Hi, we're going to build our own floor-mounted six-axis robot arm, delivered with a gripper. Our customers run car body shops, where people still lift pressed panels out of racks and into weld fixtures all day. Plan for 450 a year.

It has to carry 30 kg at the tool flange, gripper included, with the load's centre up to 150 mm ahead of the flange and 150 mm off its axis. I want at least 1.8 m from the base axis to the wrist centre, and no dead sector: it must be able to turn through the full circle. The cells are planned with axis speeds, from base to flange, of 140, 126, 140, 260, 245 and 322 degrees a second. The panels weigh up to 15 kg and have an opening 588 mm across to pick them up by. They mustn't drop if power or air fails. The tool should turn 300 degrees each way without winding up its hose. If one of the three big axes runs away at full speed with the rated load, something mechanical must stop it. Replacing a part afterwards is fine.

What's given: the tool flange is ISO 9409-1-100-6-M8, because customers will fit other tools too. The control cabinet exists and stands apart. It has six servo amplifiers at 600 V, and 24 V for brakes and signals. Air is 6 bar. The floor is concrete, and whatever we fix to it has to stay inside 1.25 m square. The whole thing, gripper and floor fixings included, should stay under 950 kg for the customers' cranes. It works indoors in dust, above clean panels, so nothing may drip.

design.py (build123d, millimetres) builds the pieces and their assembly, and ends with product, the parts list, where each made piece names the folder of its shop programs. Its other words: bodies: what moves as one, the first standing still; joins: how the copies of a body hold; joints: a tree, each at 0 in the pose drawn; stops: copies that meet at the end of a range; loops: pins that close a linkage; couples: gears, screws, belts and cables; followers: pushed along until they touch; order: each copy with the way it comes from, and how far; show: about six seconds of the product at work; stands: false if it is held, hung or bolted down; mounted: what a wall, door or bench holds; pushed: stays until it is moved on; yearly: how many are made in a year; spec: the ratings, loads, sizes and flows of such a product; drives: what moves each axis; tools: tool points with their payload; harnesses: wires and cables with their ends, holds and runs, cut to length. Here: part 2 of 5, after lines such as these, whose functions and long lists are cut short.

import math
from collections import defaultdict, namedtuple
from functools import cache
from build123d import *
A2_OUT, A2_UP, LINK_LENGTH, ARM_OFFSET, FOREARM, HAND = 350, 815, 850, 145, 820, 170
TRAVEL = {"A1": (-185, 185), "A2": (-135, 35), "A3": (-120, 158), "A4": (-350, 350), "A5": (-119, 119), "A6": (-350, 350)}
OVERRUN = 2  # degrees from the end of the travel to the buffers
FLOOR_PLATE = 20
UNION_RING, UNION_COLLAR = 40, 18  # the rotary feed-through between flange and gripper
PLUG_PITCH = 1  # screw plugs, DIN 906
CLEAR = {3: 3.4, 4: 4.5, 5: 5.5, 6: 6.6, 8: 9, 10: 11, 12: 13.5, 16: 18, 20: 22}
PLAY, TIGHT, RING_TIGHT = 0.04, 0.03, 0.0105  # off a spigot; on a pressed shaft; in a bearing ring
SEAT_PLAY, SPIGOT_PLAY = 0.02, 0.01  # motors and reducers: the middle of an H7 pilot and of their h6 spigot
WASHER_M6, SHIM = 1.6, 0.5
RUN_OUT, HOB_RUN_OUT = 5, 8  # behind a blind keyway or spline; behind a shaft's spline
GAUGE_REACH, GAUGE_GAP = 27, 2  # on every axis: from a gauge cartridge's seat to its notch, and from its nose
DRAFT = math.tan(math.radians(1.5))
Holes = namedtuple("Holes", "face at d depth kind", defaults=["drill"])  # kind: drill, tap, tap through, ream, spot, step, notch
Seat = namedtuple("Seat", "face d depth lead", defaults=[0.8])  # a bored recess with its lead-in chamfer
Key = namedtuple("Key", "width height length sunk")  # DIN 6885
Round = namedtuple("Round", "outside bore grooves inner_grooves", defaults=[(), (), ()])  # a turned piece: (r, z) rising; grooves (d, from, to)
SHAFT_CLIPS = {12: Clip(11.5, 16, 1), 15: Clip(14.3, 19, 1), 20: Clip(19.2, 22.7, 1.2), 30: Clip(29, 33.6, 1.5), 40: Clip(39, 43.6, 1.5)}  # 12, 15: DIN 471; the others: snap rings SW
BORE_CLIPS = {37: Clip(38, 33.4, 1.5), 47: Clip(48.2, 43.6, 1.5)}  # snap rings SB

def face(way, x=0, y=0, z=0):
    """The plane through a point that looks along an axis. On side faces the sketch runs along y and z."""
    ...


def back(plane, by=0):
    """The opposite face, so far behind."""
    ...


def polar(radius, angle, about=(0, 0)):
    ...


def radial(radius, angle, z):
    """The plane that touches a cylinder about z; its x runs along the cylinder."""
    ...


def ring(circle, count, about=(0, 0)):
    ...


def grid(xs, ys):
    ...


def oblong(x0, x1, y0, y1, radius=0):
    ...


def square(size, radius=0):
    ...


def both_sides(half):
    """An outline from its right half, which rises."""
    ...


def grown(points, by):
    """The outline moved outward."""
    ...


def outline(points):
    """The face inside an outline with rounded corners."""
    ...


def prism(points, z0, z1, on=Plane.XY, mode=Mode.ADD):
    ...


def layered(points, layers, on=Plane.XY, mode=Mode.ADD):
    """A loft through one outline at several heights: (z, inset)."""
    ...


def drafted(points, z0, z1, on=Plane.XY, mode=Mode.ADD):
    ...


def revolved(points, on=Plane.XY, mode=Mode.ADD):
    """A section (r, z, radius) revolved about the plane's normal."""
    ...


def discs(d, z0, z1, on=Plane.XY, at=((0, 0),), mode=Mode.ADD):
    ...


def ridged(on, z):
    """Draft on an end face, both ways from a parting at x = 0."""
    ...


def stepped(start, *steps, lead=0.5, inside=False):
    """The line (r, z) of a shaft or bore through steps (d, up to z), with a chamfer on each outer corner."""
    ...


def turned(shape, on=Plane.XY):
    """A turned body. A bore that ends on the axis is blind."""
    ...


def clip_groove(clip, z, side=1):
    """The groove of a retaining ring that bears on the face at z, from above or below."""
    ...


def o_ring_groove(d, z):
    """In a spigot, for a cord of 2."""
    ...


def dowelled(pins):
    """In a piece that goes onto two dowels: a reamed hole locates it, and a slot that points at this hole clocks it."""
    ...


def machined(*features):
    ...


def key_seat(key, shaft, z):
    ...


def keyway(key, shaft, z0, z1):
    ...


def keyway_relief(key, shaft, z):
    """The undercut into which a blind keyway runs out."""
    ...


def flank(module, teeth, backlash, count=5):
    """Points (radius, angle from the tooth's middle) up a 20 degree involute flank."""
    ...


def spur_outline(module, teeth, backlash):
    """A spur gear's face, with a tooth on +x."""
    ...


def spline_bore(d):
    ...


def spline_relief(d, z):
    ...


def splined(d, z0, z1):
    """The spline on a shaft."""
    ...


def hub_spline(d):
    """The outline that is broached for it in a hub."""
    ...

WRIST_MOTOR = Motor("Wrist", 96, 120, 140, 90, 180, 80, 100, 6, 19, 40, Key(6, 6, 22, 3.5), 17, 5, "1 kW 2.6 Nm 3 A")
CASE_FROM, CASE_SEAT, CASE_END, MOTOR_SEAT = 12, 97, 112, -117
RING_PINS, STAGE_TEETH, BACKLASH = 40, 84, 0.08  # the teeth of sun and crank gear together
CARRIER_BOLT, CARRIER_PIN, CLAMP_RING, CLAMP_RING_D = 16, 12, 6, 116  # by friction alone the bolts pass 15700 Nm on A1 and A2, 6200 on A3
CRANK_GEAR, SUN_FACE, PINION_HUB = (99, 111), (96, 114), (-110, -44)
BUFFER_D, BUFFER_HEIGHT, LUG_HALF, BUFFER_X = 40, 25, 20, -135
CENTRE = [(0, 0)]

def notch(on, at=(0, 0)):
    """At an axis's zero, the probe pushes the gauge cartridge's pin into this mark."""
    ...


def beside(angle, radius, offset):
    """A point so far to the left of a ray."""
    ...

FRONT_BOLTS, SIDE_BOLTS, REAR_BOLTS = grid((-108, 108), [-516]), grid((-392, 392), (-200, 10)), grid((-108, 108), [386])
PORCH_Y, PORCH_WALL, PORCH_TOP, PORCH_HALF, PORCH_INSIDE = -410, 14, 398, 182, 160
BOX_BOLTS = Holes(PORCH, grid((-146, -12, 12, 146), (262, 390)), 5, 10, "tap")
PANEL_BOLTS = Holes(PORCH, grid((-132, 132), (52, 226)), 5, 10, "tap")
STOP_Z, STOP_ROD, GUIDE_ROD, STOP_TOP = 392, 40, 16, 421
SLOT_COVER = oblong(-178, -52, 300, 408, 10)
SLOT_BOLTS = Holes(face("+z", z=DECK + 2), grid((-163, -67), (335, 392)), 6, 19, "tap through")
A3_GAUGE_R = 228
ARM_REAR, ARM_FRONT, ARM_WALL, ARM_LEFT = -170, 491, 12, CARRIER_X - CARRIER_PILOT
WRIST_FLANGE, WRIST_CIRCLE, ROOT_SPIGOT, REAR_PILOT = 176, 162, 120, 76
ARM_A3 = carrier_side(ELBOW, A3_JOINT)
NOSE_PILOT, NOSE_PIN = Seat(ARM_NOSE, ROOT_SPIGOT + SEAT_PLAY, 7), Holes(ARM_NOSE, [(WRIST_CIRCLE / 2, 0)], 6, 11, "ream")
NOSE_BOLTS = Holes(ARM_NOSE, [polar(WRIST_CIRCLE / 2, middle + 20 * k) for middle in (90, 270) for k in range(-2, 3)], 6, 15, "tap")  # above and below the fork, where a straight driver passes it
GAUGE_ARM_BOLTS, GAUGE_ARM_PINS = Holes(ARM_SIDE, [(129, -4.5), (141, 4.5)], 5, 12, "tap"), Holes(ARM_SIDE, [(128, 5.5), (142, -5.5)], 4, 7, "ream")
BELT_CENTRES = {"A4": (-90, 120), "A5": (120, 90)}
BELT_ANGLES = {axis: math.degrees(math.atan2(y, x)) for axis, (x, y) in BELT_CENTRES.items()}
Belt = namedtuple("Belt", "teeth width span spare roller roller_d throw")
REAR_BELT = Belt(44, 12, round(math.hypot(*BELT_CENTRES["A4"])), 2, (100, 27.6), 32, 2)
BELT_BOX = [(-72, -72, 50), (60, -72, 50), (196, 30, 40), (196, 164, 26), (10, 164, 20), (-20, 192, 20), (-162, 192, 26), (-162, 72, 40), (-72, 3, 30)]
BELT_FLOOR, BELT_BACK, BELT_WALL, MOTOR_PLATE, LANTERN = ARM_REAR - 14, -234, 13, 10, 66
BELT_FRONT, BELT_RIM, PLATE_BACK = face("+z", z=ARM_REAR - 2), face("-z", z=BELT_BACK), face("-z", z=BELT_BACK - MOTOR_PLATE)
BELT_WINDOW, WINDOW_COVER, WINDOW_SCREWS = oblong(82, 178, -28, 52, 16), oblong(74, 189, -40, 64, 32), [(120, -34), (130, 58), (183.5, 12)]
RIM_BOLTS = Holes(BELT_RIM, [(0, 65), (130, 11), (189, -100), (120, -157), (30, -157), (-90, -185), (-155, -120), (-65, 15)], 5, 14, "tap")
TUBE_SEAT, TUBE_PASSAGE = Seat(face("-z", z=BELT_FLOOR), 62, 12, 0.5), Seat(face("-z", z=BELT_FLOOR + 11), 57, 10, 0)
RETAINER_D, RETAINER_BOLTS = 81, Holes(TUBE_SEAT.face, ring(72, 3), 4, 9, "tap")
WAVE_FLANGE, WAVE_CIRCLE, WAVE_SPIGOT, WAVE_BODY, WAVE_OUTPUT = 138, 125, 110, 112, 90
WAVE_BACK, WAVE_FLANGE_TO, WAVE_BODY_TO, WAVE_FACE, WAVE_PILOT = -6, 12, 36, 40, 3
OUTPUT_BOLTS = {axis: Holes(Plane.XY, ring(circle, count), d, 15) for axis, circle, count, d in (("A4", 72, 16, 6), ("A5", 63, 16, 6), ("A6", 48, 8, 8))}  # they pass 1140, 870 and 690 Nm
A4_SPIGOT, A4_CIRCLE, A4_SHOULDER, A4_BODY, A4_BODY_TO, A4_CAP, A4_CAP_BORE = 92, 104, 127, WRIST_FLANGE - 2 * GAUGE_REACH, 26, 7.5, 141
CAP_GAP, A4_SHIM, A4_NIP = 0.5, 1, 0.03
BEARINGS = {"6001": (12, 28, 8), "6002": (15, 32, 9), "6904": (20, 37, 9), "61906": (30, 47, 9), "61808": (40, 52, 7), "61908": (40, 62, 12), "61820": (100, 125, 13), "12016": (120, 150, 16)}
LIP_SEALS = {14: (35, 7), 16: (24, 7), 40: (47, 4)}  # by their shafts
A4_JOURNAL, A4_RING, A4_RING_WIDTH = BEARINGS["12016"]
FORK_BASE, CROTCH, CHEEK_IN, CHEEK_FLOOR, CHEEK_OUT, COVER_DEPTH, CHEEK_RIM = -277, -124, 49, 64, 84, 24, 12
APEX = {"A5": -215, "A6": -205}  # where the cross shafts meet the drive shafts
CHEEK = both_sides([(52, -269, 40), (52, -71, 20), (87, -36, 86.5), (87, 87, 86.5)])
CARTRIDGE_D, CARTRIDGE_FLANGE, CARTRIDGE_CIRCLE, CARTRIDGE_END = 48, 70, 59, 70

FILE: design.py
GEAR_ROOM = (APEX["A5"] - 30, APEX["A6"] + 37)
QUILL_CASE_D, QUILL_FLANGE, QUILL_CIRCLE, QUILL_SEAT_Z, STUB_SHIFT = 60, 80, 70, 50, 4.5
COVER_SCREWS = [(0, 78), *grid((-78, 78), [0]), *grid((-43, 43), (-118, -190)), (0, -260)]
LEFT_FLOOR, RIGHT_FLOOR, FORK_FOOT = face("-x", -CHEEK_FLOOR), face("+x", CHEEK_FLOOR), face("-z", z=FORK_BASE)
A5_CROSS, A6_CROSS = face("-x", -CHEEK_FLOOR, 0, APEX["A5"]), face("+x", CHEEK_FLOOR, 0, APEX["A6"])
COVER_BOLTS = [Holes(face(way, x), COVER_SCREWS, 4, 10, "tap") for way, x in (("-x", -CHEEK_OUT), ("+x", CHEEK_OUT))]
CROSS_SEATS = [Seat(on, CARTRIDGE_D, 30) for on in (A5_CROSS, A6_CROSS)]
CROSS_BOLTS = [Holes(on, ring(CARTRIDGE_CIRCLE, 4), 4, 12, "tap") for on in (A5_CROSS, A6_CROSS)]
A5_SEAT, A5_BOLTS = Seat(LEFT_FLOOR, WAVE_BODY + SEAT_PLAY, 16), Holes(LEFT_FLOOR, ring(WAVE_CIRCLE, 8), 6, 16, "tap through")
TRUNNION_SEAT = Seat(RIGHT_FLOOR, BEARINGS["61820"][1] + SEAT_PLAY, 16)  # bored through: the reducer locates A5, and this ring floats
A4_SEAT, A4_BOLTS = Seat(FORK_FOOT, A4_SPIGOT + SEAT_PLAY, APEX["A5"] - QUILL_SEAT_Z - FORK_BASE), Holes(FORK_FOOT, ring(A4_CIRCLE, 12), 6, 16, "tap")
QUILL_SEAT = Seat(FORK_FOOT.offset(-A4_SEAT.depth), QUILL_CASE_D, 21)
QUILL_BOLTS = Holes(QUILL_SEAT.face, ring(QUILL_CIRCLE, 4), 4, 12, "tap")
STUB_SEAT = Seat(face("-z", z=GEAR_ROOM[1]), CARTRIDGE_D, APEX["A6"] + STUB_SHIFT + CARTRIDGE_END + SHIM - GEAR_ROOM[1], 0)
STUB_RELIEF, STUB_FLOOR = Holes(STUB_SEAT.face.offset(-STUB_SEAT.depth), CENTRE, 24, 6, "spot"), 12
STUB_BOLTS = Holes(back(STUB_RELIEF.face, STUB_FLOOR), [polar(19, a) for a in (60, 120, 240, 300)], CLEAR[4], STUB_FLOOR)
FORK_PLUGS = [Holes(face(way, 0, y, APEX["A6"]), CENTRE, 10, 16, "tap through") for way, y in (("+y", CHEEK[0][0]), ("-y", -CHEEK[0][0]))]  # oil filler and drain
# A5's stop: an anvil on each side of the swivel housing meets a buffer on the fork's web squarely. 27 J press it in by 6.5, which is 4 degrees
A5_STOP, A5_FREE, A5_STOP_R, WEB_HALF, ANVIL_HALF = TRAVEL["A5"][1] + OVERRUN, 128, 90, 11, 19
A5_BUFFERS = [Holes(face(way, 0, y, -A5_STOP_R), CENTRE, 8, 2 * WEB_HALF, "tap through") for way, y in (("+y", WEB_HALF), ("-y", -WEB_HALF))]
HEAD = [(46, 87.5, 2), (67, 91, 3), (77, 104, 8)]  # the shoulder of the swivel housing
HOLDER_ROOM = both_sides([(70, 104), (95, 117, 4), (95, 170)])
A5_GAUGE_ANGLE, A5_GAUGE_X, A5_GAUGE_R, TRUNNION_R = 20, 68, 85, 53
A5_GAUGE = Holes(Plane((A5_GAUGE_X, *polar(A5_GAUGE_R + 1, A5_GAUGE_ANGLE)), (1, 0, 0), (0, *polar(1, A5_GAUGE_ANGLE))), CENTRE, 8, 14, "tap through")
# At peak torque the cheek belts pull 220 and 250 N of the 270 that they may; their rollers take up or give 3.4 mm
CHEEK_BELT, ROLLER_FOOT = Belt(40, 15, -APEX["A5"], 4, (105, 7.1), 40, 4), CHEEK_FLOOR - 1
CHEEK_BELTS = {"A5": CHEEK_BELT, "A6": CHEEK_BELT._replace(span=-APEX["A6"], roller=(105, 8.3))}
ROLLER_BOLTS = {axis: Holes(face(way).offset(ROLLER_FOOT), [(belt.roller[1], belt.throw - belt.roller[0])], 6, 11, "tap") for (axis, belt), way in zip(CHEEK_BELTS.items(), ("-x", "+x"))}


def fork_casting(stock=0):
    with BuildPart() as part:
        foot = FORK_BASE - 2 * stock
        revolved([(0, foot), (A4_SHOULDER / 2, foot), (A4_SHOULDER / 2, FORK_BASE + 1), (73, FORK_BASE + 15, 3), (73, FORK_BASE + 24, 8), (46, -205), (0, -205)])
        if stock:
            ridged(FORK_FOOT, 1.8 * stock)
        for side in (face("+x"), face("-x")):
            drafted(CHEEK, 0, CHEEK_OUT + stock, side)
        for side, cross in ((face("+x"), A6_CROSS), (face("-x"), A5_CROSS)):
            drafted(grown(CHEEK, -CHEEK_RIM - 2), CHEEK_OUT + 5, CHEEK_FLOOR - 1, side, Mode.SUBTRACT)
            discs(WAVE_FLANGE + 2, CHEEK_FLOOR - 2, CHEEK_FLOOR + stock, side)
            discs(CARTRIDGE_FLANGE + 1, -2, stock, cross)
        prism(oblong(-CHEEK_IN, CHEEK_IN, CROTCH, 150, 12), -100, 100, Plane.XZ, Mode.SUBTRACT)
        for swung in (Plane.XY.rotated((side * A5_FREE, 0, 0)) for side in (1, -1)):
            revolved([(0, HEAD[0][1]), *HEAD, (HEAD[-1][0], HAND), (0, HAND)], swung, Mode.SUBTRACT)
            prism(HOLDER_ROOM, -30, 30, Plane((0, 0, 0), swung.y_dir, swung.x_dir), Mode.SUBTRACT)
        discs(54, -STUB_FLOOR, 0, STUB_BOLTS.face)
        prism(oblong(-CHEEK_IN, CHEEK_IN, -WEB_HALF, WEB_HALF), CROTCH, BUFFER_D / 2 + 1 - A5_STOP_R)
        prism(square(74, 12), *GEAR_ROOM, mode=Mode.SUBTRACT)
        for seat in (*CROSS_SEATS, A5_SEAT, TRUNNION_SEAT, QUILL_SEAT):
            discs(seat.d - 6, -seat.depth - 2, 20, seat.face, mode=Mode.SUBTRACT)
        discs(STUB_SEAT.d - 8, 4 - STUB_SEAT.depth, 1, STUB_SEAT.face, mode=Mode.SUBTRACT)
    return part.part


def make_wrist_fork():
    with BuildPart() as part:
        add(fork_casting())
        machined(*COVER_BOLTS, *CROSS_SEATS, *CROSS_BOLTS, A5_SEAT, A5_BOLTS, TRUNNION_SEAT, A5_BUFFERS[0], A5_GAUGE, *ROLLER_BOLTS.values())
        machined(A4_SEAT, A4_BOLTS, QUILL_SEAT, QUILL_BOLTS, STUB_SEAT, STUB_RELIEF, STUB_BOLTS, *FORK_PLUGS)
    return part.part


COVER_GRIP = 8
COVER_HOLES = Holes(face("+z", z=COVER_GRIP), COVER_SCREWS, CLEAR[4], COVER_GRIP + 1)
COVER_SPOTS = Holes(face("+z", z=COVER_DEPTH), COVER_SCREWS, 8, COVER_DEPTH - COVER_GRIP, "spot")


def cheek_cover_casting(stock=0):
    with BuildPart() as part:
        layered(CHEEK, [(-stock, 2.2 - stock * DRAFT), (17, 2.7)])
        layered(CHEEK, [(17, 2.7), (21.5, 4.8), (COVER_DEPTH, 11)])
        layered(grown(CHEEK, -CHEEK_RIM - 2), [(-4, 0), (COVER_DEPTH - 4, 2)], mode=Mode.SUBTRACT)
    return part.part


def make_cheek_cover():
    with BuildPart() as part:
        add(cheek_cover_casting())
        machined(COVER_SPOTS, COVER_HOLES)
    return part.part


FLANGE_THICK = 22
A6_BACK, SWIVEL_FRONT = HAND - FLANGE_THICK - WAVE_FACE, 138
A5_OUTPUT = -CHEEK_FLOOR - WAVE_FLANGE_TO + WAVE_FACE
SWIVEL_LEFT, SWIVEL_RIGHT, SWIVEL_WALL = face("-x", A5_OUTPUT - WAVE_PILOT), face("+x", 47), 7
SWIVEL_PILOT = Seat(SWIVEL_LEFT, WAVE_OUTPUT, WAVE_PILOT, 0.5)
SWIVEL_ROOM = Seat(SWIVEL_RIGHT, 76, 47 - A5_OUTPUT - SWIVEL_WALL)
SWIVEL_BOLTS = Holes(face("-x", A5_OUTPUT), [(x, y) for x, y in OUTPUT_BOLTS["A5"].at if y < 30], CLEAR[6], SWIVEL_WALL + 4)  # two places stay free, where the A6 bevel passes
SWIVEL_PLUGS = [Holes(face(way, 0, y), CENTRE, 10, 20, "tap through") for way, y in (("+y", 57), ("-y", -57))]  # oil filler and drain
TRUNNION_BOLTS = Holes(SWIVEL_RIGHT, ring(89, 6), 5, 14, "tap")
HEAD_MOUTH = Seat(face("+z", z=SWIVEL_FRONT), WAVE_FLANGE + 3, SWIVEL_FRONT - A6_BACK)
A6_SEAT, A6_BOLTS = Seat(face("+z", z=A6_BACK), WAVE_SPIGOT + SEAT_PLAY, 7), Holes(face("+z", z=A6_BACK), ring(WAVE_CIRCLE, 8), 6, 19, "tap through")
HEAD_THROAT = Seat(face("+z", z=A6_BACK - 7), CARTRIDGE_FLANGE + 4, A6_BACK - 7 - CHEEK_FLOOR, 0)
HEAD_SEAT, HEAD_BOLTS = Seat(face("+z", z=CHEEK_FLOOR), CARTRIDGE_D, 36), Holes(face("+z", z=CHEEK_FLOOR), ring(CARTRIDGE_CIRCLE, 4), 4, 12, "tap")
HOLDER_Z, A6_GAUGE_Z, HOLDER_THICK, TOOL_D = 124, 152, 8, 125
HOLDER_PAD, STAY_PAD = (radial(TOOL_D / 2 + GAUGE_REACH - HOLDER_THICK, angle, HOLDER_Z) for angle in (90, 270))
HOLDER_BOLTS, HOLDER_PINS = Holes(HOLDER_PAD, grid([0], (-8, 8)), 5, 13, "tap through"), Holes(HOLDER_PAD, grid([0], (-17, 17)), 4, 14, "ream")
STAY_BOLTS = HOLDER_BOLTS._replace(face=STAY_PAD)
ANVIL_FACE = [beside(A5_STOP - 90, A5_STOP_R + along, WEB_HALF + BUFFER_HEIGHT) for along in (-24, 20)]
ANVILS = both_sides([ANVIL_FACE[0], (*ANVIL_FACE[1], 3), (72, 108)])


def swivel_casting(stock=0):
    with BuildPart() as part:
        left, right = SWIVEL_LEFT.origin.X - stock, SWIVEL_RIGHT.origin.X + stock
        revolved([(0, left), (55, left), (57, 0), (55, right), (0, right)], Plane.YZ)
        front = SWIVEL_FRONT + stock
        revolved([(0, 30), (35, 30), (36, 57), (46, 59, 3), *HEAD, (HEAD[-1][0], front), (0, front + 3 * stock)])
        for x in (-ANVIL_HALF, ANVIL_HALF):
            drafted(ANVILS, 0, x, Plane.YZ)
        for pad in (HOLDER_PAD, STAY_PAD):
            layered(oblong(-13, 13, -28, 28, 12), [(-10, 0), (stock, 0.4 * (10 + stock))], pad)
            if stock:
                ridged(Plane(pad.origin, (1, 0, 0), pad.z_dir), 0.9 * stock)
        discs(SWIVEL_ROOM.d - 6, -SWIVEL_ROOM.depth + 3, 10, SWIVEL_RIGHT, mode=Mode.SUBTRACT)
        for seat in (HEAD_MOUTH, HEAD_THROAT):
            discs(seat.d - 6, -seat.depth + 3, 15, seat.face, mode=Mode.SUBTRACT)
        discs(CARTRIDGE_D - 6, 20, 80, mode=Mode.SUBTRACT)
    return part.part


def make_swivel_housing():
    with BuildPart() as part:
        add(swivel_casting())
        machined(SWIVEL_PILOT, SWIVEL_ROOM, SWIVEL_BOLTS, TRUNNION_BOLTS, HEAD_MOUTH, A6_SEAT, A6_BOLTS, HEAD_THROAT, HEAD_SEAT, HEAD_BOLTS)
        machined(HOLDER_BOLTS, HOLDER_PINS, STAY_BOLTS, *SWIVEL_PLUGS)
    return part.part


# ---------------------------------------------------------------- gears, shafts and pulleys
SMALL_KEY, TUBE_KEY = Key(4, 4, 14, 2.5), Key(5, 3, 14, 1.9)
DRAW_BOLT, DRAW_STEP = 200, 28


def pinion_blank(size):
    """Its bore's floor lies on the end of the motor's shaft."""
    r, start, floor, key = size.motor.shaft / 2, PINION_HUB[0], MOTOR_SEAT + size.motor.shaft_length, size.motor.key
    return Round(stepped(start, (2 * r + 18, PINION_HUB[1]), (size.module * (size.sun + 2), SUN_FACE[1])),
                 [(r + 0.5, start), (r, start + 0.5), (r, floor), (0, floor)],
                 [(size.module * (size.sun - 3), SUN_FACE[0] - 20, SUN_FACE[0])], [keyway_relief(key, 2 * r, start + key.length + 5)])


def draw_bolt_holes(size):
    floor = pinion_blank(size).bore[-1][1]
    return Holes(face("-z", z=floor), CENTRE, 14, DRAW_STEP - floor, "step"), Holes(face("+z", z=SUN_FACE[1]), CENTRE, CLEAR[8], SUN_FACE[1] - DRAW_STEP)


def make_pinion(size):
    with BuildPart() as gaps:
        discs(40, *SUN_FACE)
        extrude(Plane.XY.offset(SUN_FACE[0]) * spur_outline(size.module, size.sun, BACKLASH), SUN_FACE[1] - SUN_FACE[0], mode=Mode.SUBTRACT)
    with BuildPart() as part:
        turned(pinion_blank(size))
        add(gaps.part, mode=Mode.SUBTRACT)
        keyway(size.motor.key, size.motor.shaft, PINION_HUB[0], pinion_blank(size).inner_grooves[0][1])
        machined(*draw_bolt_holes(size))
    return part.part


# Straight mitre gears; z runs from the cone's apex. Each runs in a cartridge with two bearings of its own.
# A shim under the cartridge, chosen from 0.2 to 0.8, sets its mesh: four screws are undone for it, and nothing is pressed apart.
BEVEL_MODULE, BEVEL_TEETH, BEVEL_BACKLASH, BEVEL_TOE, BEVEL_DISH = 2.75, 16, 0.12, 15, 18
BEVEL_CONE = [(17.6, BEVEL_TOE), (23.7, 20.2), (23.7, 20.6), (18.3, 26)]
BEVEL_RECESS = [(14.5, BEVEL_TOE), (14.2, BEVEL_TOE + 0.3), (14.2, BEVEL_DISH)]
# The shaft steps down toward its end, so the seal goes on last, from outside, over a 15 degree lead-in and nothing sharp.
JOURNAL_D, TRACK_D, END_D, JOURNAL_Z, SEAL_Z, SEAL_END, PULLEY_Z = 15, 14, 12, 30, 73, 80, 83
SHAFT_ENDS = {"Bevel shaft": 101, "A6 bevel shaft": 109}
INPUT_SPLINE = (PULLEY_Z + HOB_RUN_OUT, SHAFT_ENDS["A6 bevel shaft"])
# The three drive tubes are located at the rear, and end in sliding splines, so that the wrist unplugs. With half the teeth bearing, 8 Nm are 10 MPa on the smallest.
# A5's tube enters the bevel quill; a bush in A6's slides over a stub, which reaches through the quill to its wheel.
END_FLOAT, TUBE_SPLINE = 3, 30
QUILL_D, QUILL_JOURNALS, QUILL_CASE_END, QUILL_END, QUILL_SOCKET, QUILL_SEAL = 40, (JOURNAL_Z, 49), 56, 61, (30, 33), (24, 24)
BEVEL_QUILL = Round([*BEVEL_CONE[:3], (21.5, 22.8), (21.5, JOURNAL_Z), (QUILL_D / 2, JOURNAL_Z), (QUILL_D / 2, QUILL_END - 2), (QUILL_D / 2 - 0.55, QUILL_END)],
                    [*BEVEL_RECESS, *stepped(BEVEL_DISH, (20, QUILL_SEAL[1]), (QUILL_SEAL[0], QUILL_SOCKET[1]), (spline_bore(QUILL_SOCKET[0]), QUILL_END), lead=1, inside=True)],
                    [clip_groove(SHAFT_CLIPS[QUILL_D], QUILL_CASE_END)], [(QUILL_SOCKET[0] + 1, QUILL_SOCKET[1], QUILL_SOCKET[1] + RUN_OUT)])
STUB_D, STUB_COLLAR, STUB_SPLINE, STUB_CLIP_Z, WHEEL_KEY_Z = 12, 16, (-72, -54), STUB_SHIFT + CARTRIDGE_END, 26
COLLAR_Z = STUB_SPLINE[1] + HOB_RUN_OUT
BEVEL_STUB = Round([(STUB_D / 2 - 1, STUB_SPLINE[0]), (STUB_D / 2, STUB_SPLINE[0] + 1), (STUB_D / 2, COLLAR_Z), (STUB_COLLAR / 2 - 1, COLLAR_Z), (STUB_COLLAR / 2, COLLAR_Z + 3.7),
                    *stepped(COLLAR_Z, (STUB_COLLAR, BEVEL_DISH), (STUB_D, STUB_CLIP_Z + 4))[2:]],
                   grooves=[clip_groove(SHAFT_CLIPS[STUB_D], STUB_CLIP_Z), spline_relief(STUB_D, STUB_SPLINE[1])])
WHEEL_END = STUB_SHIFT + JOURNAL_Z
BEVEL_WHEEL = Round([*BEVEL_CONE, (14.5, 26), (14.5, WHEEL_END - 1), (8.5, WHEEL_END - 1), (8.5, WHEEL_END)], [*BEVEL_RECESS, *stepped(BEVEL_DISH, (STUB_D - TIGHT, WHEEL_END), inside=True)])


def bevel_shaft_blank(name):
    end = SHAFT_ENDS[name]
    journal = [(10, 26), (10, JOURNAL_Z), (JOURNAL_D / 2, JOURNAL_Z), (JOURNAL_D / 2, SEAL_Z - 0.6), (TRACK_D / 2, SEAL_Z)]
    track = [(TRACK_D / 2, PULLEY_Z - 2), (TRACK_D / 2 - 0.55, PULLEY_Z), (END_D / 2, PULLEY_Z), (END_D / 2, end - 1), (END_D / 2 - 1, end)]
    return Round([*BEVEL_CONE, *journal, *track], [*BEVEL_RECESS, (0, BEVEL_DISH)],
                 [clip_groove(SHAFT_CLIPS[JOURNAL_D], CARTRIDGE_END), *[spline_relief(END_D, PULLEY_Z)] * (end == INPUT_SPLINE[1])])


def journals(number):
    """Where the two bearings of a cartridge begin."""
    return JOURNAL_Z, CARTRIDGE_END - BEARINGS[number][2]


def spacer_blank(number):
    """Between the inner rings; it is faced to the length between its cartridge's shoulders."""
    (bore, _, width), (first, second) = BEARINGS[number], journals(number)
    return Round(stepped(first + width, (bore + 4, second), lead=0.3), stepped(first + width, (bore + 0.1, second), lead=0.3, inside=True))


def bevel_gap_section():
    """One tooth gap at the heel, in the plane of the back cone."""
    cone, virtual = BEVEL_MODULE * BEVEL_TEETH / math.sqrt(2), BEVEL_TEETH * math.sqrt(2)
    side = [polar(r, 180 / virtual - a, (-cone, 0)) for r, a in flank(BEVEL_MODULE, virtual, BEVEL_BACKLASH, 3)]
    other = [(u, -v) for u, v in reversed(side)]
    heel = Plane(Vector(1, 0, 1).normalized() * cone, (1, 0, -1), (1, 0, 1))
    arcs = [other, [other[-1], (-1.25 * BEVEL_MODULE, 0), side[0]], side]
    return [heel * Edge.make_three_point_arc(*arc) for arc in arcs] + [heel * Edge.make_line(side[-1], other[0])]


def bevel_teeth():
    with BuildPart(mode=Mode.PRIVATE) as gap:
        heel = Face(Wire(bevel_gap_section()))
        loft([heel.scale(k, about=(0, 0, 0)) for k in (0.6, 1.15)], ruled=True)
    with PolarLocations(0, BEVEL_TEETH):
        add(gap.part, mode=Mode.SUBTRACT)


def make_bevel_shaft(name):
    with BuildPart() as part:
        turned(bevel_shaft_blank(name))
        bevel_teeth()
        if name == "A6 bevel shaft":
            splined(END_D, *INPUT_SPLINE)
    return part.part


def make_bevel_quill():
    with BuildPart() as part:
        turned(BEVEL_QUILL)
        bevel_teeth()
        prism(hub_spline(QUILL_SOCKET[0]), QUILL_SOCKET[1] + RUN_OUT, QUILL_END, mode=Mode.SUBTRACT)
    return part.part


def make_bevel_stub():
    with BuildPart() as part:
        turned(BEVEL_STUB)
        splined(STUB_D, *STUB_SPLINE)
        key_seat(SMALL_KEY, STUB_D, WHEEL_KEY_Z)
    return part.part


def make_bevel_wheel():
    """It is shrunk on its stub; the key is a safeguard."""
    with BuildPart() as part:
        turned(BEVEL_WHEEL)
        bevel_teeth()
        keyway(SMALL_KEY, STUB_D, BEVEL_DISH, WHEEL_END)
    return part.part


# Pulleys for HTD 5M belts, with the groove of ISO 13050. Each has one flange, so that the belt slips off once its flanged roller is out.
BELT_PITCH, BELT_BACKING, PULLEY_FLANGE = 5, 1.6, 2.5
GROOVE_DEPTH, GROOVE_R, GROOVE_FLANK, TIP_R = 2.16, 1.56, 7, 0.48
Pulley = namedtuple("Pulley", "teeth hub bore shaft key screw toothed", defaults=[False, 14.5])  # hub and bore: steps (d, up to z)
BUSH_D, BUSH_LENGTH, BUSH_Z = 22, 13, 2.5  # the keyless locking bush of each wrist pulley
NEST_Z, MOTOR_PULLEY_Z, MOTOR_PULLEY = 17.5, 9.5, 35
MOTOR_PULLEY_BORE = [(WRIST_MOTOR.shaft, WRIST_MOTOR.shaft_length - MOTOR_PULLEY_Z), (0, MOTOR_PULLEY)]  # a screw draws its floor onto the shaft's end
PULLEYS = {"Wrist pulley": Pulley(CHEEK_BELT.teeth, [], [(BUSH_D, SHAFT_ENDS["Bevel shaft"] - PULLEY_Z)], END_D, None, toothed=15.5),
           "A4 motor pulley": Pulley(REAR_BELT.teeth, [(34, 18)], MOTOR_PULLEY_BORE, WRIST_MOTOR.shaft, WRIST_MOTOR.key),
           "A5 motor pulley": Pulley(REAR_BELT.teeth, [], MOTOR_PULLEY_BORE, WRIST_MOTOR.shaft, WRIST_MOTOR.key),
           "A4 shaft pulley": Pulley(REAR_BELT.teeth, [(46, 1), (52, 13)], [(40 - TIGHT, NEST_Z - 2), (43.6, NEST_Z), (47 - RING_TIGHT, 30)], 40, TUBE_KEY, True),
           "A5 shaft pulley": Pulley(REAR_BELT.teeth, [(35, 4.5)], [(30 - TIGHT, 21.5)], 30, TUBE_KEY)}


def pulley_d(teeth):
    return round(teeth * BELT_PITCH / math.pi - 1.14, 2)


def teeth_from(pulley):
    return (pulley.hub[-1][1] if pulley.hub else 0) + PULLEY_FLANGE


def belt_middle(pulley):
    return teeth_from(pulley) + pulley.toothed / 2


def keyed_to(pulley):
    return pulley.key.length + 2 if pulley.bore is MOTOR_PULLEY_BORE else pulley.bore[0][1]


def pulley_blank(pulley):
    d, (seat, length), teeth_to = pulley_d(pulley.teeth), pulley.bore[-1], teeth_from(pulley) + pulley.toothed
    outside = stepped(0, *pulley.hub, (round(d + 5), teeth_from(pulley)), (d, teeth_to), *[(34, length)] * (length > teeth_to), lead=0.4)
    if not seat:
        r, floor = pulley.shaft / 2, pulley.bore[0][1]
        return Round(outside, [(r + 0.4, 0), (r, 0.4), (r, floor), (0, floor)], inner_grooves=[keyway_relief(pulley.key, pulley.shaft, keyed_to(pulley))])
    clip = BORE_CLIPS.get(round(seat))
    return Round(outside, stepped(0, *pulley.bore, lead=0.4, inside=True), inner_grooves=[clip_groove(clip, NEST_Z + BEARINGS["61906"][2])] if clip else [])


def pulley_screw(pulley):
    d = pulley.hub[-1][0]
    return Holes(radial(d / 2, 90, 7), CENTRE, 4, (d - pulley.shaft) / 2 + 1, "tap through")


def pulley_holes(pulley):
    end_screw = Holes(face("+z", z=MOTOR_PULLEY), CENTRE, CLEAR[6], 5)
    return [pulley_screw(pulley)] if pulley.screw else [end_screw] * (pulley.bore is MOTOR_PULLEY_BORE)


def pulley_outline(teeth):
    """Three corners a groove: its two tips, and the point where its flanks would meet. The first groove lies on +x."""
    r, across = pulley_d(teeth) / 2, math.sin(math.radians(GROOVE_FLANK))
    meet = r - GROOVE_DEPTH + GROOVE_R - GROOVE_R / across
    half = GROOVE_FLANK - math.degrees(math.asin(meet * across / r))
    return [(*polar(radius, 360 * k / teeth + angle), bend) for k in range(teeth) for radius, angle, bend in ((r, -half, TIP_R), (meet, 0, GROOVE_R), (r, half, TIP_R))]


def make_pulley(name):
    pulley = PULLEYS[name]
    teeth = Plane.XY.offset(teeth_from(pulley))
    with BuildPart() as grooves:
        discs(pulley_d(pulley.teeth) + 10, 0, pulley.toothed, teeth)
        prism(pulley_outline(pulley.teeth), 0, pulley.toothed, teeth, Mode.SUBTRACT)
    with BuildPart() as part:
        turned(pulley_blank(pulley))
        add(grooves.part, mode=Mode.SUBTRACT)
        if pulley.key:
            keyway(pulley.key, pulley.shaft, 0, keyed_to(pulley))
        machined(*pulley_holes(pulley))
    return part.part


# The thinnest tube would whirl at 4200 rpm; it runs at 2700. seat: the front of its bearing, which lies against a snap ring.
Shaft = namedtuple("Shaft", "d bore rear front bearing seat key")
LANTERN_SEAT, A4_SOCKET = -6, 12
A5_SEAT_Z, A6_SEAT_Z = BELT_FLOOR - NEST_Z, PLATE_BACK.origin.Z - LANTERN_SEAT
SHAFT_PULLEY_Z = {"A4": BELT_FLOOR, "A5": A5_SEAT_Z - BEARINGS["61906"][2]}
REAR_CLIP_Z = {"A5": SHAFT_PULLEY_Z["A5"] - PULLEYS["A5 shaft pulley"].bore[0][1], "A6": A6_SEAT_Z - BEARINGS["6904"][2]}
A4_FRONT, A5_FRONT, A6_FRONT = (FOREARM + z - END_FLOAT for z in (FORK_BASE - A4_SOCKET, APEX["A5"] - QUILL_SOCKET[1], APEX["A6"] + COLLAR_Z))
A6_REAR = PLATE_BACK.origin.Z - LANTERN + WRIST_MOTOR.shaft_length + 2
DRIVE_SHAFTS = {"A4": Shaft(40, 34, A5_SEAT_Z + 2, A4_FRONT, "61908", BELT_FLOOR + TUBE_SEAT.depth, BELT_FLOOR - 7.5),
                "A5": Shaft(30, 24, REAR_CLIP_Z["A5"] - 3.5, A5_FRONT, "61906", A5_SEAT_Z, SHAFT_PULLEY_Z["A5"] - 12),
                "A6": Shaft(20, 10, A6_REAR, A6_FRONT, "6904", A6_SEAT_Z, A6_REAR + 8.5)}
BUSH_SEAT, TUBE_LEAD = Holes(face("+z", z=A6_FRONT), CENTRE, 16, 38, "ream"), 0.45
BUSH_REAR = A6_FRONT - 35
SPLINE_BUSH = Round(stepped(BUSH_REAR, (BUSH_SEAT.d + TIGHT, A6_FRONT)), stepped(BUSH_REAR, (spline_bore(STUB_D), A6_FRONT), lead=1, inside=True))
BUSH_PIN = Holes(radial(10, 0, BUSH_REAR + 6), CENTRE, 4, 20, "ream")


def tube_grooves(axis):
    shaft = DRIVE_SHAFTS[axis]
    return [clip_groove(SHAFT_CLIPS[shaft.d], z, side) for z, side in ((shaft.seat, 1), (REAR_CLIP_Z.get(axis), -1)) if z]


def tube_end(axis):
    return DRIVE_SHAFTS[axis].front - TUBE_SPLINE * (axis != "A6")

def end_seat(axis):
    return Seat(face("+z", z=tube_end(axis)), DRIVE_SHAFTS[axis].bore + 0.5, TUBE_SPLINE + 2, 0)


def make_drive_shaft(axis):
    shaft, ends = DRIVE_SHAFTS[axis], (DRIVE_SHAFTS[axis].rear, tube_end(axis))
    with BuildPart() as part:
        turned(Round(stepped(ends[0], (shaft.d, ends[1]), lead=TUBE_LEAD), [(shaft.bore / 2, z) for z in ends], tube_grooves(axis)))
        key_seat(TUBE_KEY, shaft.d, shaft.key)
        if axis == "A6":
            machined(BUSH_SEAT._replace(d=BUSH_SEAT.d - 0.5, kind="step"), BUSH_SEAT, BUSH_PIN)
        else:
            machined(end_seat(axis))
    return part.part


def spline_end_blank(axis):
    shaft, seat, start = DRIVE_SHAFTS[axis], end_seat(axis).d, tube_end(axis) - TUBE_SPLINE
    return Round(stepped(start, (seat + 2 * TIGHT, tube_end(axis)), (shaft.d, shaft.front)), stepped(start, (seat - 3, shaft.front), lead=0.3, inside=True))


def make_spline_end(axis):
    """It is shrunk into its tube, where it holds over 100 Nm."""
    shaft = DRIVE_SHAFTS[axis]
    with BuildPart() as part:
        turned(spline_end_blank(axis))
        splined(shaft.d, tube_end(axis), shaft.front)
    return part.part


def make_spline_bush():
    """It is broached right through, then pressed into the A6 tube and pinned."""
    with BuildPart() as part:
        turned(SPLINE_BUSH)
        prism(hub_spline(STUB_D), BUSH_REAR, A6_FRONT, mode=Mode.SUBTRACT)
        machined(BUSH_PIN)
    return part.part


def make_turned(shape):
    with BuildPart() as part:
        turned(shape)
    return part.part


# ---------------------------------------------------------------- turned housings
def cartridge_bore(number, *seal):
    (_, d, width), (first, second) = BEARINGS[number], journals(number)
    return stepped(first, (d - RING_TIGHT, first + width), (d - 4, second), (d - RING_TIGHT, SEAL_Z if seal else CARTRIDGE_END), *seal, inside=True)


# Each cartridge's shim, the face that it lies on, the spigot, and the place of the O-ring
Spigot = namedtuple("Spigot", "shim seat d o_ring")
CROSS_SPIGOT, QUILL_SPIGOT = Spigot("Cartridge shim", CHEEK_FLOOR, CARTRIDGE_D, 57), Spigot("Quill shim", QUILL_SEAT_Z, QUILL_CASE_D, 44)
TRUNNION_SPIGOT = Spigot("Trunnion shim", SWIVEL_RIGHT.origin.X, SWIVEL_ROOM.d, 44)
SEAL_SEAT, SEAL_NOSE = (LIP_SEALS[TRACK_D][0], SEAL_END), (44, SEAL_END)
ROOT_SEAT = FOREARM + FORK_BASE - ARM_FRONT
ROOT_BACK, CAP_GRIP = face("+z", z=ROOT_SEAT), 38
CAP_SCREWS = [polar(WRIST_CIRCLE / 2, middle + side * a) for middle in (0, 180) for side in (-1, 1) for a in (12, 36, 60, 80)]
TOOL_BOLTS = Holes(Plane.XY, ring(100, 6), 8, 14, "tap")  # ISO 9409-1-100-6-M8
TOOL_PIN, TOOL_PIN_SUNK, TOOL_PILOT, TOOL_RECESS = Holes(Plane.XY, [(50, 0)], 8, 10, "ream"), 11, 63, 15
# Both pilots of the tool flange are blind: the floor between them shuts the A6 reducer's bore and keeps its grease in
FLANGE_BACK = -FLANGE_THICK - WAVE_PILOT
BLIND_PILOTS = {"Tool flange": [Seat(Plane.XY, TOOL_PILOT, TOOL_RECESS, 0.5), Seat(face("-z", z=FLANGE_BACK), WAVE_OUTPUT, WAVE_PILOT, 0.5)]}
HOUSINGS = {
    "Bearing cartridge": (Round(stepped(JOURNAL_Z, (40, 40), (CARTRIDGE_D - PLAY, CROSS_SPIGOT.seat + SHIM), (CARTRIDGE_FLANGE, CARTRIDGE_END), SEAL_NOSE),
                                cartridge_bore("6002", SEAL_SEAT), [o_ring_groove(*CROSS_SPIGOT[2:])]),
                          [Holes(face("+z", z=CARTRIDGE_END), HEAD_BOLTS.at, CLEAR[4], 6)]),
    "Stub cartridge": (Round(stepped(JOURNAL_Z, (CARTRIDGE_D - PLAY, CARTRIDGE_END)), cartridge_bore("6001")), [Holes(face("+z", z=CARTRIDGE_END), STUB_BOLTS.at, 4, 10, "tap")]),
    "Quill cartridge": (Round(stepped(JOURNAL_Z, (QUILL_CASE_D - PLAY, QUILL_SPIGOT.seat + SHIM), (QUILL_FLANGE, QUILL_CASE_END)),
                              stepped(JOURNAL_Z, (52 - RING_TIGHT, JOURNAL_Z + 7), (47, QUILL_JOURNALS[1]), (52 - RING_TIGHT, QUILL_CASE_END), inside=True), [o_ring_groove(*QUILL_SPIGOT[2:])]),
                        [Holes(face("+z", z=QUILL_CASE_END), QUILL_BOLTS.at, CLEAR[4], 6)]),
    "Trunnion": (Round(stepped(JOURNAL_Z, (40, 40.5), (SWIVEL_ROOM.d - PLAY, TRUNNION_SPIGOT.seat + SHIM), (100, CHEEK_FLOOR), (2 * TRUNNION_R, CARTRIDGE_END), SEAL_NOSE),
                       cartridge_bore("6002", SEAL_SEAT), [o_ring_groove(*TRUNNION_SPIGOT[2:])]),
                 [Holes(face("+z", z=CARTRIDGE_END).rotated((0, 0, -A5_GAUGE_ANGLE)), TRUNNION_BOLTS.at, CLEAR[5], 23.5)]),
    "Wrist root": (Round(stepped(CAP_GAP, (WRIST_FLANGE, ROOT_SEAT), (ROOT_SPIGOT - PLAY, ROOT_SEAT + 5), lead=1),
                         stepped(CAP_GAP, (A4_RING + SEAT_PLAY, A4_RING_WIDTH), (A4_CAP_BORE, WAVE_FACE - WAVE_PILOT), (WAVE_OUTPUT, WAVE_FACE), (52, ROOT_SEAT + 5), inside=True)),
                   [Holes(ROOT_BACK.offset(5), OUTPUT_BOLTS["A4"].at, CLEAR[6], ROOT_SEAT + 5 - WAVE_FACE), Holes(ROOT_BACK, NOSE_BOLTS.at, CLEAR[6], ROOT_SEAT - CAP_GAP),
                    Holes(ROOT_BACK, CAP_SCREWS, 10, ROOT_SEAT - CAP_GRIP, "spot"), Holes(ROOT_BACK, CAP_SCREWS, CLEAR[5], ROOT_SEAT - CAP_GAP), NOSE_PIN._replace(face=ROOT_BACK)]),
    "Motor lantern": (Round(stepped(LANTERN_SEAT - 2, (WRIST_MOTOR.spigot - PLAY, 0), (118, LANTERN)),
                            stepped(LANTERN_SEAT - 2, (33.4, LANTERN_SEAT), (37 - RING_TIGHT, 7), (68, LANTERN - 8), (WRIST_MOTOR.spigot + SEAT_PLAY, LANTERN), inside=True),
                            inner_grooves=[clip_groove(BORE_CLIPS[37], LANTERN_SEAT + BEARINGS["6904"][2])]),
                      [Holes(face("+z", z=LANTERN), ring(WRIST_MOTOR.circle, 4), 7, LANTERN + 1)]),
    "Tool flange": (Round(stepped(FLANGE_BACK, (TOOL_D, 0), lead=1)),
                    [TOOL_BOLTS, TOOL_PIN, Holes(face("+z", z=-TOOL_RECESS), OUTPUT_BOLTS["A6"].at, CLEAR[8], 8)])}

A4_GAUGE_AT = (336, 23)  # angle and z
# A torque driver reaches each clamp screw of the A6 coupling through a hole in line with it, which a plug closes
COUPLING_ENDS, COUPLING_HUB, CLAMP_SCREW_X = (-32, 16), 13, -14
CLAMP_SCREWS = (COUPLING_ENDS[0] + COUPLING_HUB / 2, COUPLING_ENDS[1] - COUPLING_HUB / 2)
ACCESS_HOLES = Holes(face("+y", CLAMP_SCREW_X, 58.4, PLATE_BACK.origin.Z - A6_REAR), grid([0], CLAMP_SCREWS), 10 - PLUG_PITCH, 31)
ACCESS_PLUGS = ACCESS_HOLES._replace(d=10, depth=12, kind="tap")
A4_GAUGE = Holes(radial(WRIST_FLANGE / 2, *A4_GAUGE_AT), CENTRE, 8, 18, "tap through")
CROSS_HOLES = {"Wrist root": [A4_GAUGE], "Trunnion": [notch(radial(TRUNNION_R, 0, A5_GAUGE_X - 0.5))], "Tool flange": [notch(radial(TOOL_D / 2, 90, A6_GAUGE_Z - HAND))],
               "Motor lantern": [ACCESS_HOLES, ACCESS_PLUGS]}


def make_housing(name):
    blank, holes = HOUSINGS[name]
    with BuildPart() as part:
        turned(blank)
        machined(*BLIND_PILOTS.get(name, []), *holes, *CROSS_HOLES.get(name, []))
    return part.part


STOP_BAR = Round(stepped(-PORCH_HALF - 4, (STOP_ROD + TIGHT, PORCH_HALF + 4), lead=TUBE_LEAD),
                 grooves=[clip_groove(SHAFT_CLIPS[STOP_ROD], side * PORCH_HALF, side) for side in (-1, 1)])


def make_stop_rod():
    """It carries the trailing stop and its dampers, and is greased"""
    with BuildPart() as part:
        turned(STOP_BAR)
    return part.part


def make_guide_rod():
    with BuildPart() as part:
        discs(GUIDE_ROD + TIGHT, -PORCH_HALF, PORCH_HALF)
    return part.part


# ---------------------------------------------------------------- flat pieces
Flat = namedtuple("Flat", "edge thickness holes drilled windows", defaults=[(), (), ()])  # holes: (points, d), cut with the edge
END_ANCHORS, SIDE_ANCHORS = grid((-95, 95), [-80]), [(425, -250), (486, -87), (486, 87), (425, 250)]
SIDE_PLATE_Y, END_JACKS, SIDE_JACKS = -132, grid((-287, 287), [-20]), [(438, 0)]  # threads for levelling screws
BOX_HALF, BOX_Z, BOX_DEPTH, LID_OUT, SHEET = 158, (249, 403), 65, 67, 2
BOX_MIDDLE = sum(BOX_Z) / 2
SIGNAL_SCREWS = grid((-35, 35), (-16, 16))  # bulkhead housing size 6B
PANEL_SOCKET, PANEL_AIR = (-40, 200), (61, 148)
MOTOR_CENTRES = [(x, -y) for x, y in BELT_CENTRES.values()]

BODY_THICK, LEAF_THICK, FINGER_THICK, YOKE_HALF = 20, 10, 15, 103
BODY_FACE = face("+z", z=UNION_COLLAR + BODY_THICK)
UPPER_SCREWS, BAR_SCREWS, LOWER_SCREWS = [(-48, 191), (48, 205)], grid((-32, 32), [252]), [(-48, -229), (-20, -145)]
CYLINDER_X, CYLINDER_Z, CYLINDER_PIVOT, STROKE = 46, 146, 95, 50
RESERVE = 8  # the jaw is drawn as it stands in the work, with so much of the stroke left
GRIP_TRAVEL = [-RESERVE, STROKE - RESERVE]
# ISO 15552, bore 32: L8, WH, and FL and EW of the rear eye MP4; CE of the rod eye, ISO 8139
BARREL_LENGTH, ROD_OUT, REAR_EYE, EYE_WIDTH, ROD_EYE_LENGTH, ROD_NUT, FLAG_THICK = 94 + STROKE, 26, 22, 26, 43, 5, 5
BARREL_Y = (CYLINDER_PIVOT - REAR_EYE - BARREL_LENGTH, CYLINDER_PIVOT - REAR_EYE)
ROD_SHOULDER = BARREL_Y[0] - ROD_OUT - GRIP_TRAVEL[1]
ROD_EYE = ROD_SHOULDER - FLAG_THICK - ROD_NUT - ROD_EYE_LENGTH
JAW_X, JAW_PIVOT, EYE_HALF, EYE_THICK = 6, (-221, 56), 20, 20
PRESSED_PIN = 9.98  # the holes that grip the m6 pivot pins of jaw and cylinder
JAW_THICK, JAW_PLAY = 14, 0.4  # the jaw is ground on both sides, since rolled plate would bind in its slot
# A through bolt and a lock nut clamp the rod eye's ball and a spacer to the jaw: at 20 kN the joint stays shut to 60 Nm, and the cylinder gives 13
BALL_D, BALL_WIDTH, WASHER_M10 = 19, 14, 2
SPACER_LENGTH = CYLINDER_X - BALL_WIDTH / 2 - JAW_X - JAW_THICK
JAW_SPACER = Round([(9.5, 0), (10, 0.5), (10, SPACER_LENGTH - 5), (7, SPACER_LENGTH)], stepped(0, (10.2, SPACER_LENGTH), lead=0.3, inside=True))
EYE_SCREWS, JAW_SCREWS = grid((CYLINDER_X - 11, CYLINDER_X + 11), [CYLINDER_PIVOT]), [(-11, -268), (33, -245)]
FINGER_SCREWS, FINGER_PINS = (grid(ys, [UNION_COLLAR + BODY_THICK / 2]) for ys in ((208, 236), (222, 252)))
JAW_PINS, UNION_SPIGOT = [(-14, -246), (33, -233)], 5
FEELER_SCREWS = grid((68, 82), [-55])
JAW_BACK, FINGER_BACK = [(-278, 146, 10), (-320, 136, 3)], [(304, 136, 3), (262, 146, 10)]


def tip_screw(root, tip, thickness):
    """Square to a hook's back; its end takes the wear of the work."""
    along = (Vector(*tip[:2]) - Vector(*root[:2])).normalized()
    out = Vector(-along.Y, along.X) * math.copysign(1, along.X)
    return Holes(Plane(Vector(*tip[:2], thickness / 2) - along * 8, (0, 0, 1), out), CENTRE, 6, 17, "tap through")


def shim(d, bore, screws=(), screw=4, thickness=SHIM):
    return Flat(square(d, d / 2), thickness, [(CENTRE, bore), *[(screws, CLEAR[screw])] * bool(screws)])


def tapped(points, d, thickness):
    return Holes(face("+z", z=thickness), points, d, thickness, "tap through")


TIP_SCREWS = {"Jaw": tip_screw(*JAW_BACK, JAW_THICK), "Fixed finger": tip_screw(*FINGER_BACK[::-1], FINGER_THICK)}
A6_GAUGE = tapped([(A6_GAUGE_Z - HOLDER_Z, 0)], 8, HOLDER_THICK)
LOCK_WASHER, LUG_THICK = 0.7, 1
LUG_Z = SHEET + LOCK_WASHER
FINGER_HOLES = [[Holes(face(way, side * YOKE_HALF, 0, -UNION_COLLAR), [(side * y, z) for y, z in at], 6, 17, kind) for way, side in (("+x", 1), ("-x", -1))]
                for at, kind in ((FINGER_SCREWS, "tap"), (FINGER_PINS, "ream"))]
REAR_ROLLER_BOLTS = [beside(angle, REAR_BELT.roller[0] - REAR_BELT.throw, REAR_BELT.roller[1]) for angle in BELT_ANGLES.values()]
A3_GAUGE = Holes(face("-y", A3_GAUGE_R, 0, 10), CENTRE, 8, 14, "tap through")

FLATS = {
    "Gauge holder": Flat(oblong(-7, 38, -22, 22, 3), HOLDER_THICK,
                         drilled=[Holes(face("+z", z=HOLDER_THICK), HOLDER_BOLTS.at, CLEAR[5], HOLDER_THICK), *dowelled(Holes(face("+z", z=HOLDER_THICK), HOLDER_PINS.at, 4, HOLDER_THICK, "ream")), A6_GAUGE]),
    "Elbow clamp ring": Flat(square(CLAMP_RING_D, CLAMP_RING_D / 2), CLAMP_RING, [(CENTRE, 46)], [Holes(face("+z", z=CLAMP_RING), ARM_A3.bolts.at, CARRIER_BOLT + 1, CLAMP_RING)]),
    "A4 bearing cap": Flat(square(WRIST_FLANGE, WRIST_FLANGE / 2), A4_CAP, [(CENTRE, A4_CAP_BORE)], [Holes(face("+z", z=A4_CAP), NOSE_BOLTS.at, 11, A4_CAP), tapped(CAP_SCREWS, 5, A4_CAP)]),
    "A4 shim": shim(A4_SHOULDER, A4_JOURNAL + 0.4, thickness=A4_SHIM + A4_NIP),
    "Cartridge shim": shim(CARTRIDGE_FLANGE, CARTRIDGE_D + 0.5, HEAD_BOLTS.at),
    "Quill shim": shim(QUILL_FLANGE, QUILL_CASE_D + 0.5, QUILL_BOLTS.at),
    "Stub shim": shim(CARTRIDGE_D - 1, STUB_RELIEF.d, STUB_BOLTS.at),
    "Trunnion shim": shim(100, SWIVEL_ROOM.d + 0.5, TRUNNION_BOLTS.at, 5),
    "Bearing retainer": Flat(square(RETAINER_D, RETAINER_D / 2), SHEET, [(CENTRE, TUBE_PASSAGE.d), (RETAINER_BOLTS.at, CLEAR[4])]),
    "Belt cover": Flat(WINDOW_COVER, SHEET, [(WINDOW_SCREWS, CLEAR[5])]),
    "Lid gasket": Flat(oblong(-BOX_HALF, BOX_HALF, *BOX_Z, 5), 3, [(BOX_BOLTS.at, 10)]),  # the spacers leave it 2 on the rim
    "End floor plate": Flat(oblong(-325, 325, -104, 96, 4), FLOOR_PLATE, [(END_ANCHORS, 20)],
                            [tapped([(x, 0) for x, _ in FRONT_BOLTS], 20, FLOOR_PLATE), Holes(face("+z", z=FLOOR_PLATE), CENTRE, 16, FLOOR_PLATE, "ream"), tapped(END_JACKS, 16, FLOOR_PLATE)]),
    "Side floor plate": Flat(oblong(327, 525, -282, 282, 4), FLOOR_PLATE, [(SIDE_ANCHORS, 20)], [tapped([(x, y - SIDE_PLATE_Y) for x, y in SIDE_BOLTS[2:]], 20, FLOOR_PLATE), tapped(SIDE_JACKS, 16, FLOOR_PLATE)]),
    "Box lid": Flat(oblong(0.5, BOX_HALF, *BOX_Z, 5), SHEET, [(BOX_BOLTS.at[4:], CLEAR[5])]),
    "Connector panel": Flat(oblong(-144, 144, 38, BOX_Z[0] - 1, 4), SHEET, [(PANEL_BOLTS.at, CLEAR[5]), ([PANEL_AIR], 16.5), ([(PANEL_SOCKET[0] + x, PANEL_SOCKET[1] + y) for x, y in SIGNAL_SCREWS], CLEAR[4])],
                            windows=[oblong(PANEL_SOCKET[0] - 24, PANEL_SOCKET[0] + 24, PANEL_SOCKET[1] - 17.5, PANEL_SOCKET[1] + 17.5, 3)]),
    "Slot cover": Flat(SLOT_COVER, 4, [(SLOT_BOLTS.at, CLEAR[6])]),
    "Motor plate": Flat([(x, -y, r) for x, y, r in BELT_BOX], MOTOR_PLATE,
                        drilled=[*[Seat(face("+z", x, y, MOTOR_PLATE), WRIST_MOTOR.spigot + SEAT_PLAY, MOTOR_PLATE + 0.5) for x, y in CENTRE + MOTOR_CENTRES],
                                 Holes(face("+z", z=MOTOR_PLATE), RIM_BOLTS.at, CLEAR[5], MOTOR_PLATE),
                                 tapped([p for c in CENTRE + MOTOR_CENTRES for p in ring(WRIST_MOTOR.circle, 4, c)] + [(x, -y) for x, y in REAR_ROLLER_BOLTS], 6, MOTOR_PLATE)]),
    "Gauge arm": Flat([(123, 0), (282, 0, 2), (282, 36, 2), (256, 36, 2), (256, 14, 5), (123, 14, 2)], 20,
                      drilled=[Holes(face("+y", 0, 14, 10), GAUGE_ARM_BOLTS.at, CLEAR[5], 14), *dowelled(Holes(face("+y", 0, 14, 10), GAUGE_ARM_PINS.at, 4, 14, "ream")), A3_GAUGE]),
    "Eye block": Flat(both_sides([(EYE_HALF, BODY_FACE.origin.Z), (EYE_HALF, CYLINDER_Z + 10, 2), (EYE_WIDTH / 2 + 0.2, CYLINDER_Z + 10, 2), (EYE_WIDTH / 2 + 0.2, CYLINDER_Z - 18, 2)]), EYE_THICK,
                      drilled=[Holes(face("-y", 0, BODY_FACE.origin.Z, EYE_THICK / 2), [(x - CYLINDER_X, 0) for x, _ in EYE_SCREWS], 8, 17, "tap"),
                               Holes(face("+x", EYE_HALF), [(CYLINDER_Z, EYE_THICK / 2)], PRESSED_PIN, 2 * EYE_HALF, "ream")]),
    "Gripper body": Flat([(-80, -282, 4), (3, -282, 4), (3, -256, 4), (45, -256, 4), (45, -208, 4), (28, -172, 10), (24, -72, 6), (98, -68, 4), (98, -42, 4), (66, -38, 6), (66, 120, 6), (50, 134, 6),
                          (50, 190, 6), (YOKE_HALF, 192, 2), (YOKE_HALF, 265, 2), (-YOKE_HALF, 265, 2), (-YOKE_HALF, 192, 2), (-50, 190, 6), (-50, 136, 6), (-70, 120, 6), (-72, -40, 40), (-32, -82, 6), (-80, -134, 6)],
                         BODY_THICK, drilled=[Holes(face("+z", z=BODY_THICK), TOOL_BOLTS.at + EYE_SCREWS, CLEAR[8], BODY_THICK), Holes(face("+z", z=BODY_THICK), JAW_SCREWS, CLEAR[6], BODY_THICK),
                                              Seat(face("-z"), TOOL_PILOT, UNION_SPIGOT + 1), Holes(face("-z"), TOOL_PIN.at, 8, 12, "ream"),  # ISO 9409-1-100
                                              Holes(face("+z", z=BODY_THICK), JAW_PINS, 6, BODY_THICK, "ream"),
                                              tapped(UPPER_SCREWS + BAR_SCREWS + LOWER_SCREWS, 6, BODY_THICK), tapped(FEELER_SCREWS, 5, BODY_THICK), *FINGER_HOLES[0], *FINGER_HOLES[1]]),
    "Upper leaf": Flat(both_sides([(22, 108, 3), (57, 134, 3), (57, 177, 3), (70, 190, 3), (70, 267, 3)]), LEAF_THICK,
                       drilled=[Holes(face("+z", z=LEAF_THICK), UPPER_SCREWS + BAR_SCREWS, CLEAR[6], LEAF_THICK), Holes(face("+z", z=LEAF_THICK), grid([0], (119, 153, 187, 221)), 8, LEAF_THICK)]),
    "Stop bar": Flat(both_sides([(61, 238, 2), (61, 192, 2), (70, 192, 2), (70, 267, 3)]), LEAF_THICK,  # its legs are the ribs along the upper leaf
                     drilled=[Holes(face("+z", z=LEAF_THICK), [*BAR_SCREWS, (0, 255)], CLEAR[6], LEAF_THICK)]),
    "Lower leaf": Flat([(-85, -283, 3), (-28, -283, 3), (-28, -207, 3), (2, -206, 3), (37, -201, 3), (36, -171, 3), (-3, -152, 28), (-8, -72, 4), (-33, -71, 6), (-86, -130, 4)], LEAF_THICK,
                       drilled=[Holes(face("+z", z=LEAF_THICK), LOWER_SCREWS + grid([-69], (-144, -177, -210)) + [(-20, -82), (-40, -197)], CLEAR[6], LEAF_THICK),
                                Holes(face("+z", z=LEAF_THICK), [*grid([-36], (-222, -248, -274)), (-62, -274)], 5, LEAF_THICK)]),
    "Fixed finger": Flat([(195, UNION_COLLAR, 3), (262, UNION_COLLAR, 3), (286, 80, 10), (286, 122, 3), (304, 124, 3), *FINGER_BACK, (195, 60, 10)], FINGER_THICK,  # profile
                         drilled=[Holes(face("+z", z=FINGER_THICK), FINGER_SCREWS, CLEAR[6], FINGER_THICK), *dowelled(Holes(face("+z", z=FINGER_THICK), FINGER_PINS, 6, FINGER_THICK, "ream")), TIP_SCREWS["Fixed finger"]]),
    "Rest block": Flat(oblong(194, 250, UNION_COLLAR, 84, 4), 20, drilled=[Holes(face("+z", z=20), FINGER_SCREWS, CLEAR[6], 20)]),
    "Jaw": Flat([(-212, 45, 11), (-174, 155, 13), (-202, 164, 13), (-232, 86, 8), *JAW_BACK, (-320, 124, 3), (-302, 122, 3), (-298, 80, 10), (-246, 45, 10)], JAW_THICK,  # profile
                drilled=[Holes(face("+z", z=JAW_THICK), [JAW_PIVOT], PRESSED_PIN, JAW_THICK, "ream"), Holes(face("+z", z=JAW_THICK), [(ROD_EYE, CYLINDER_Z)], 10.2, JAW_THICK), TIP_SCREWS["Jaw"]])}


def make_flat(name):
    flat = FLATS[name]
    with BuildPart() as part:
        with BuildSketch():
            add(outline(flat.edge))
            for points, d in flat.holes:
                with Locations(*points):
                    Circle(d / 2, mode=Mode.SUBTRACT)
            for window in flat.windows:
                add(outline(window), mode=Mode.SUBTRACT)
        extrude(amount=flat.thickness)
        machined(*flat.drilled)
    return part.part


# ---------------------------------------------------------------- milled blocks
RUNNING_PIN = 10.03
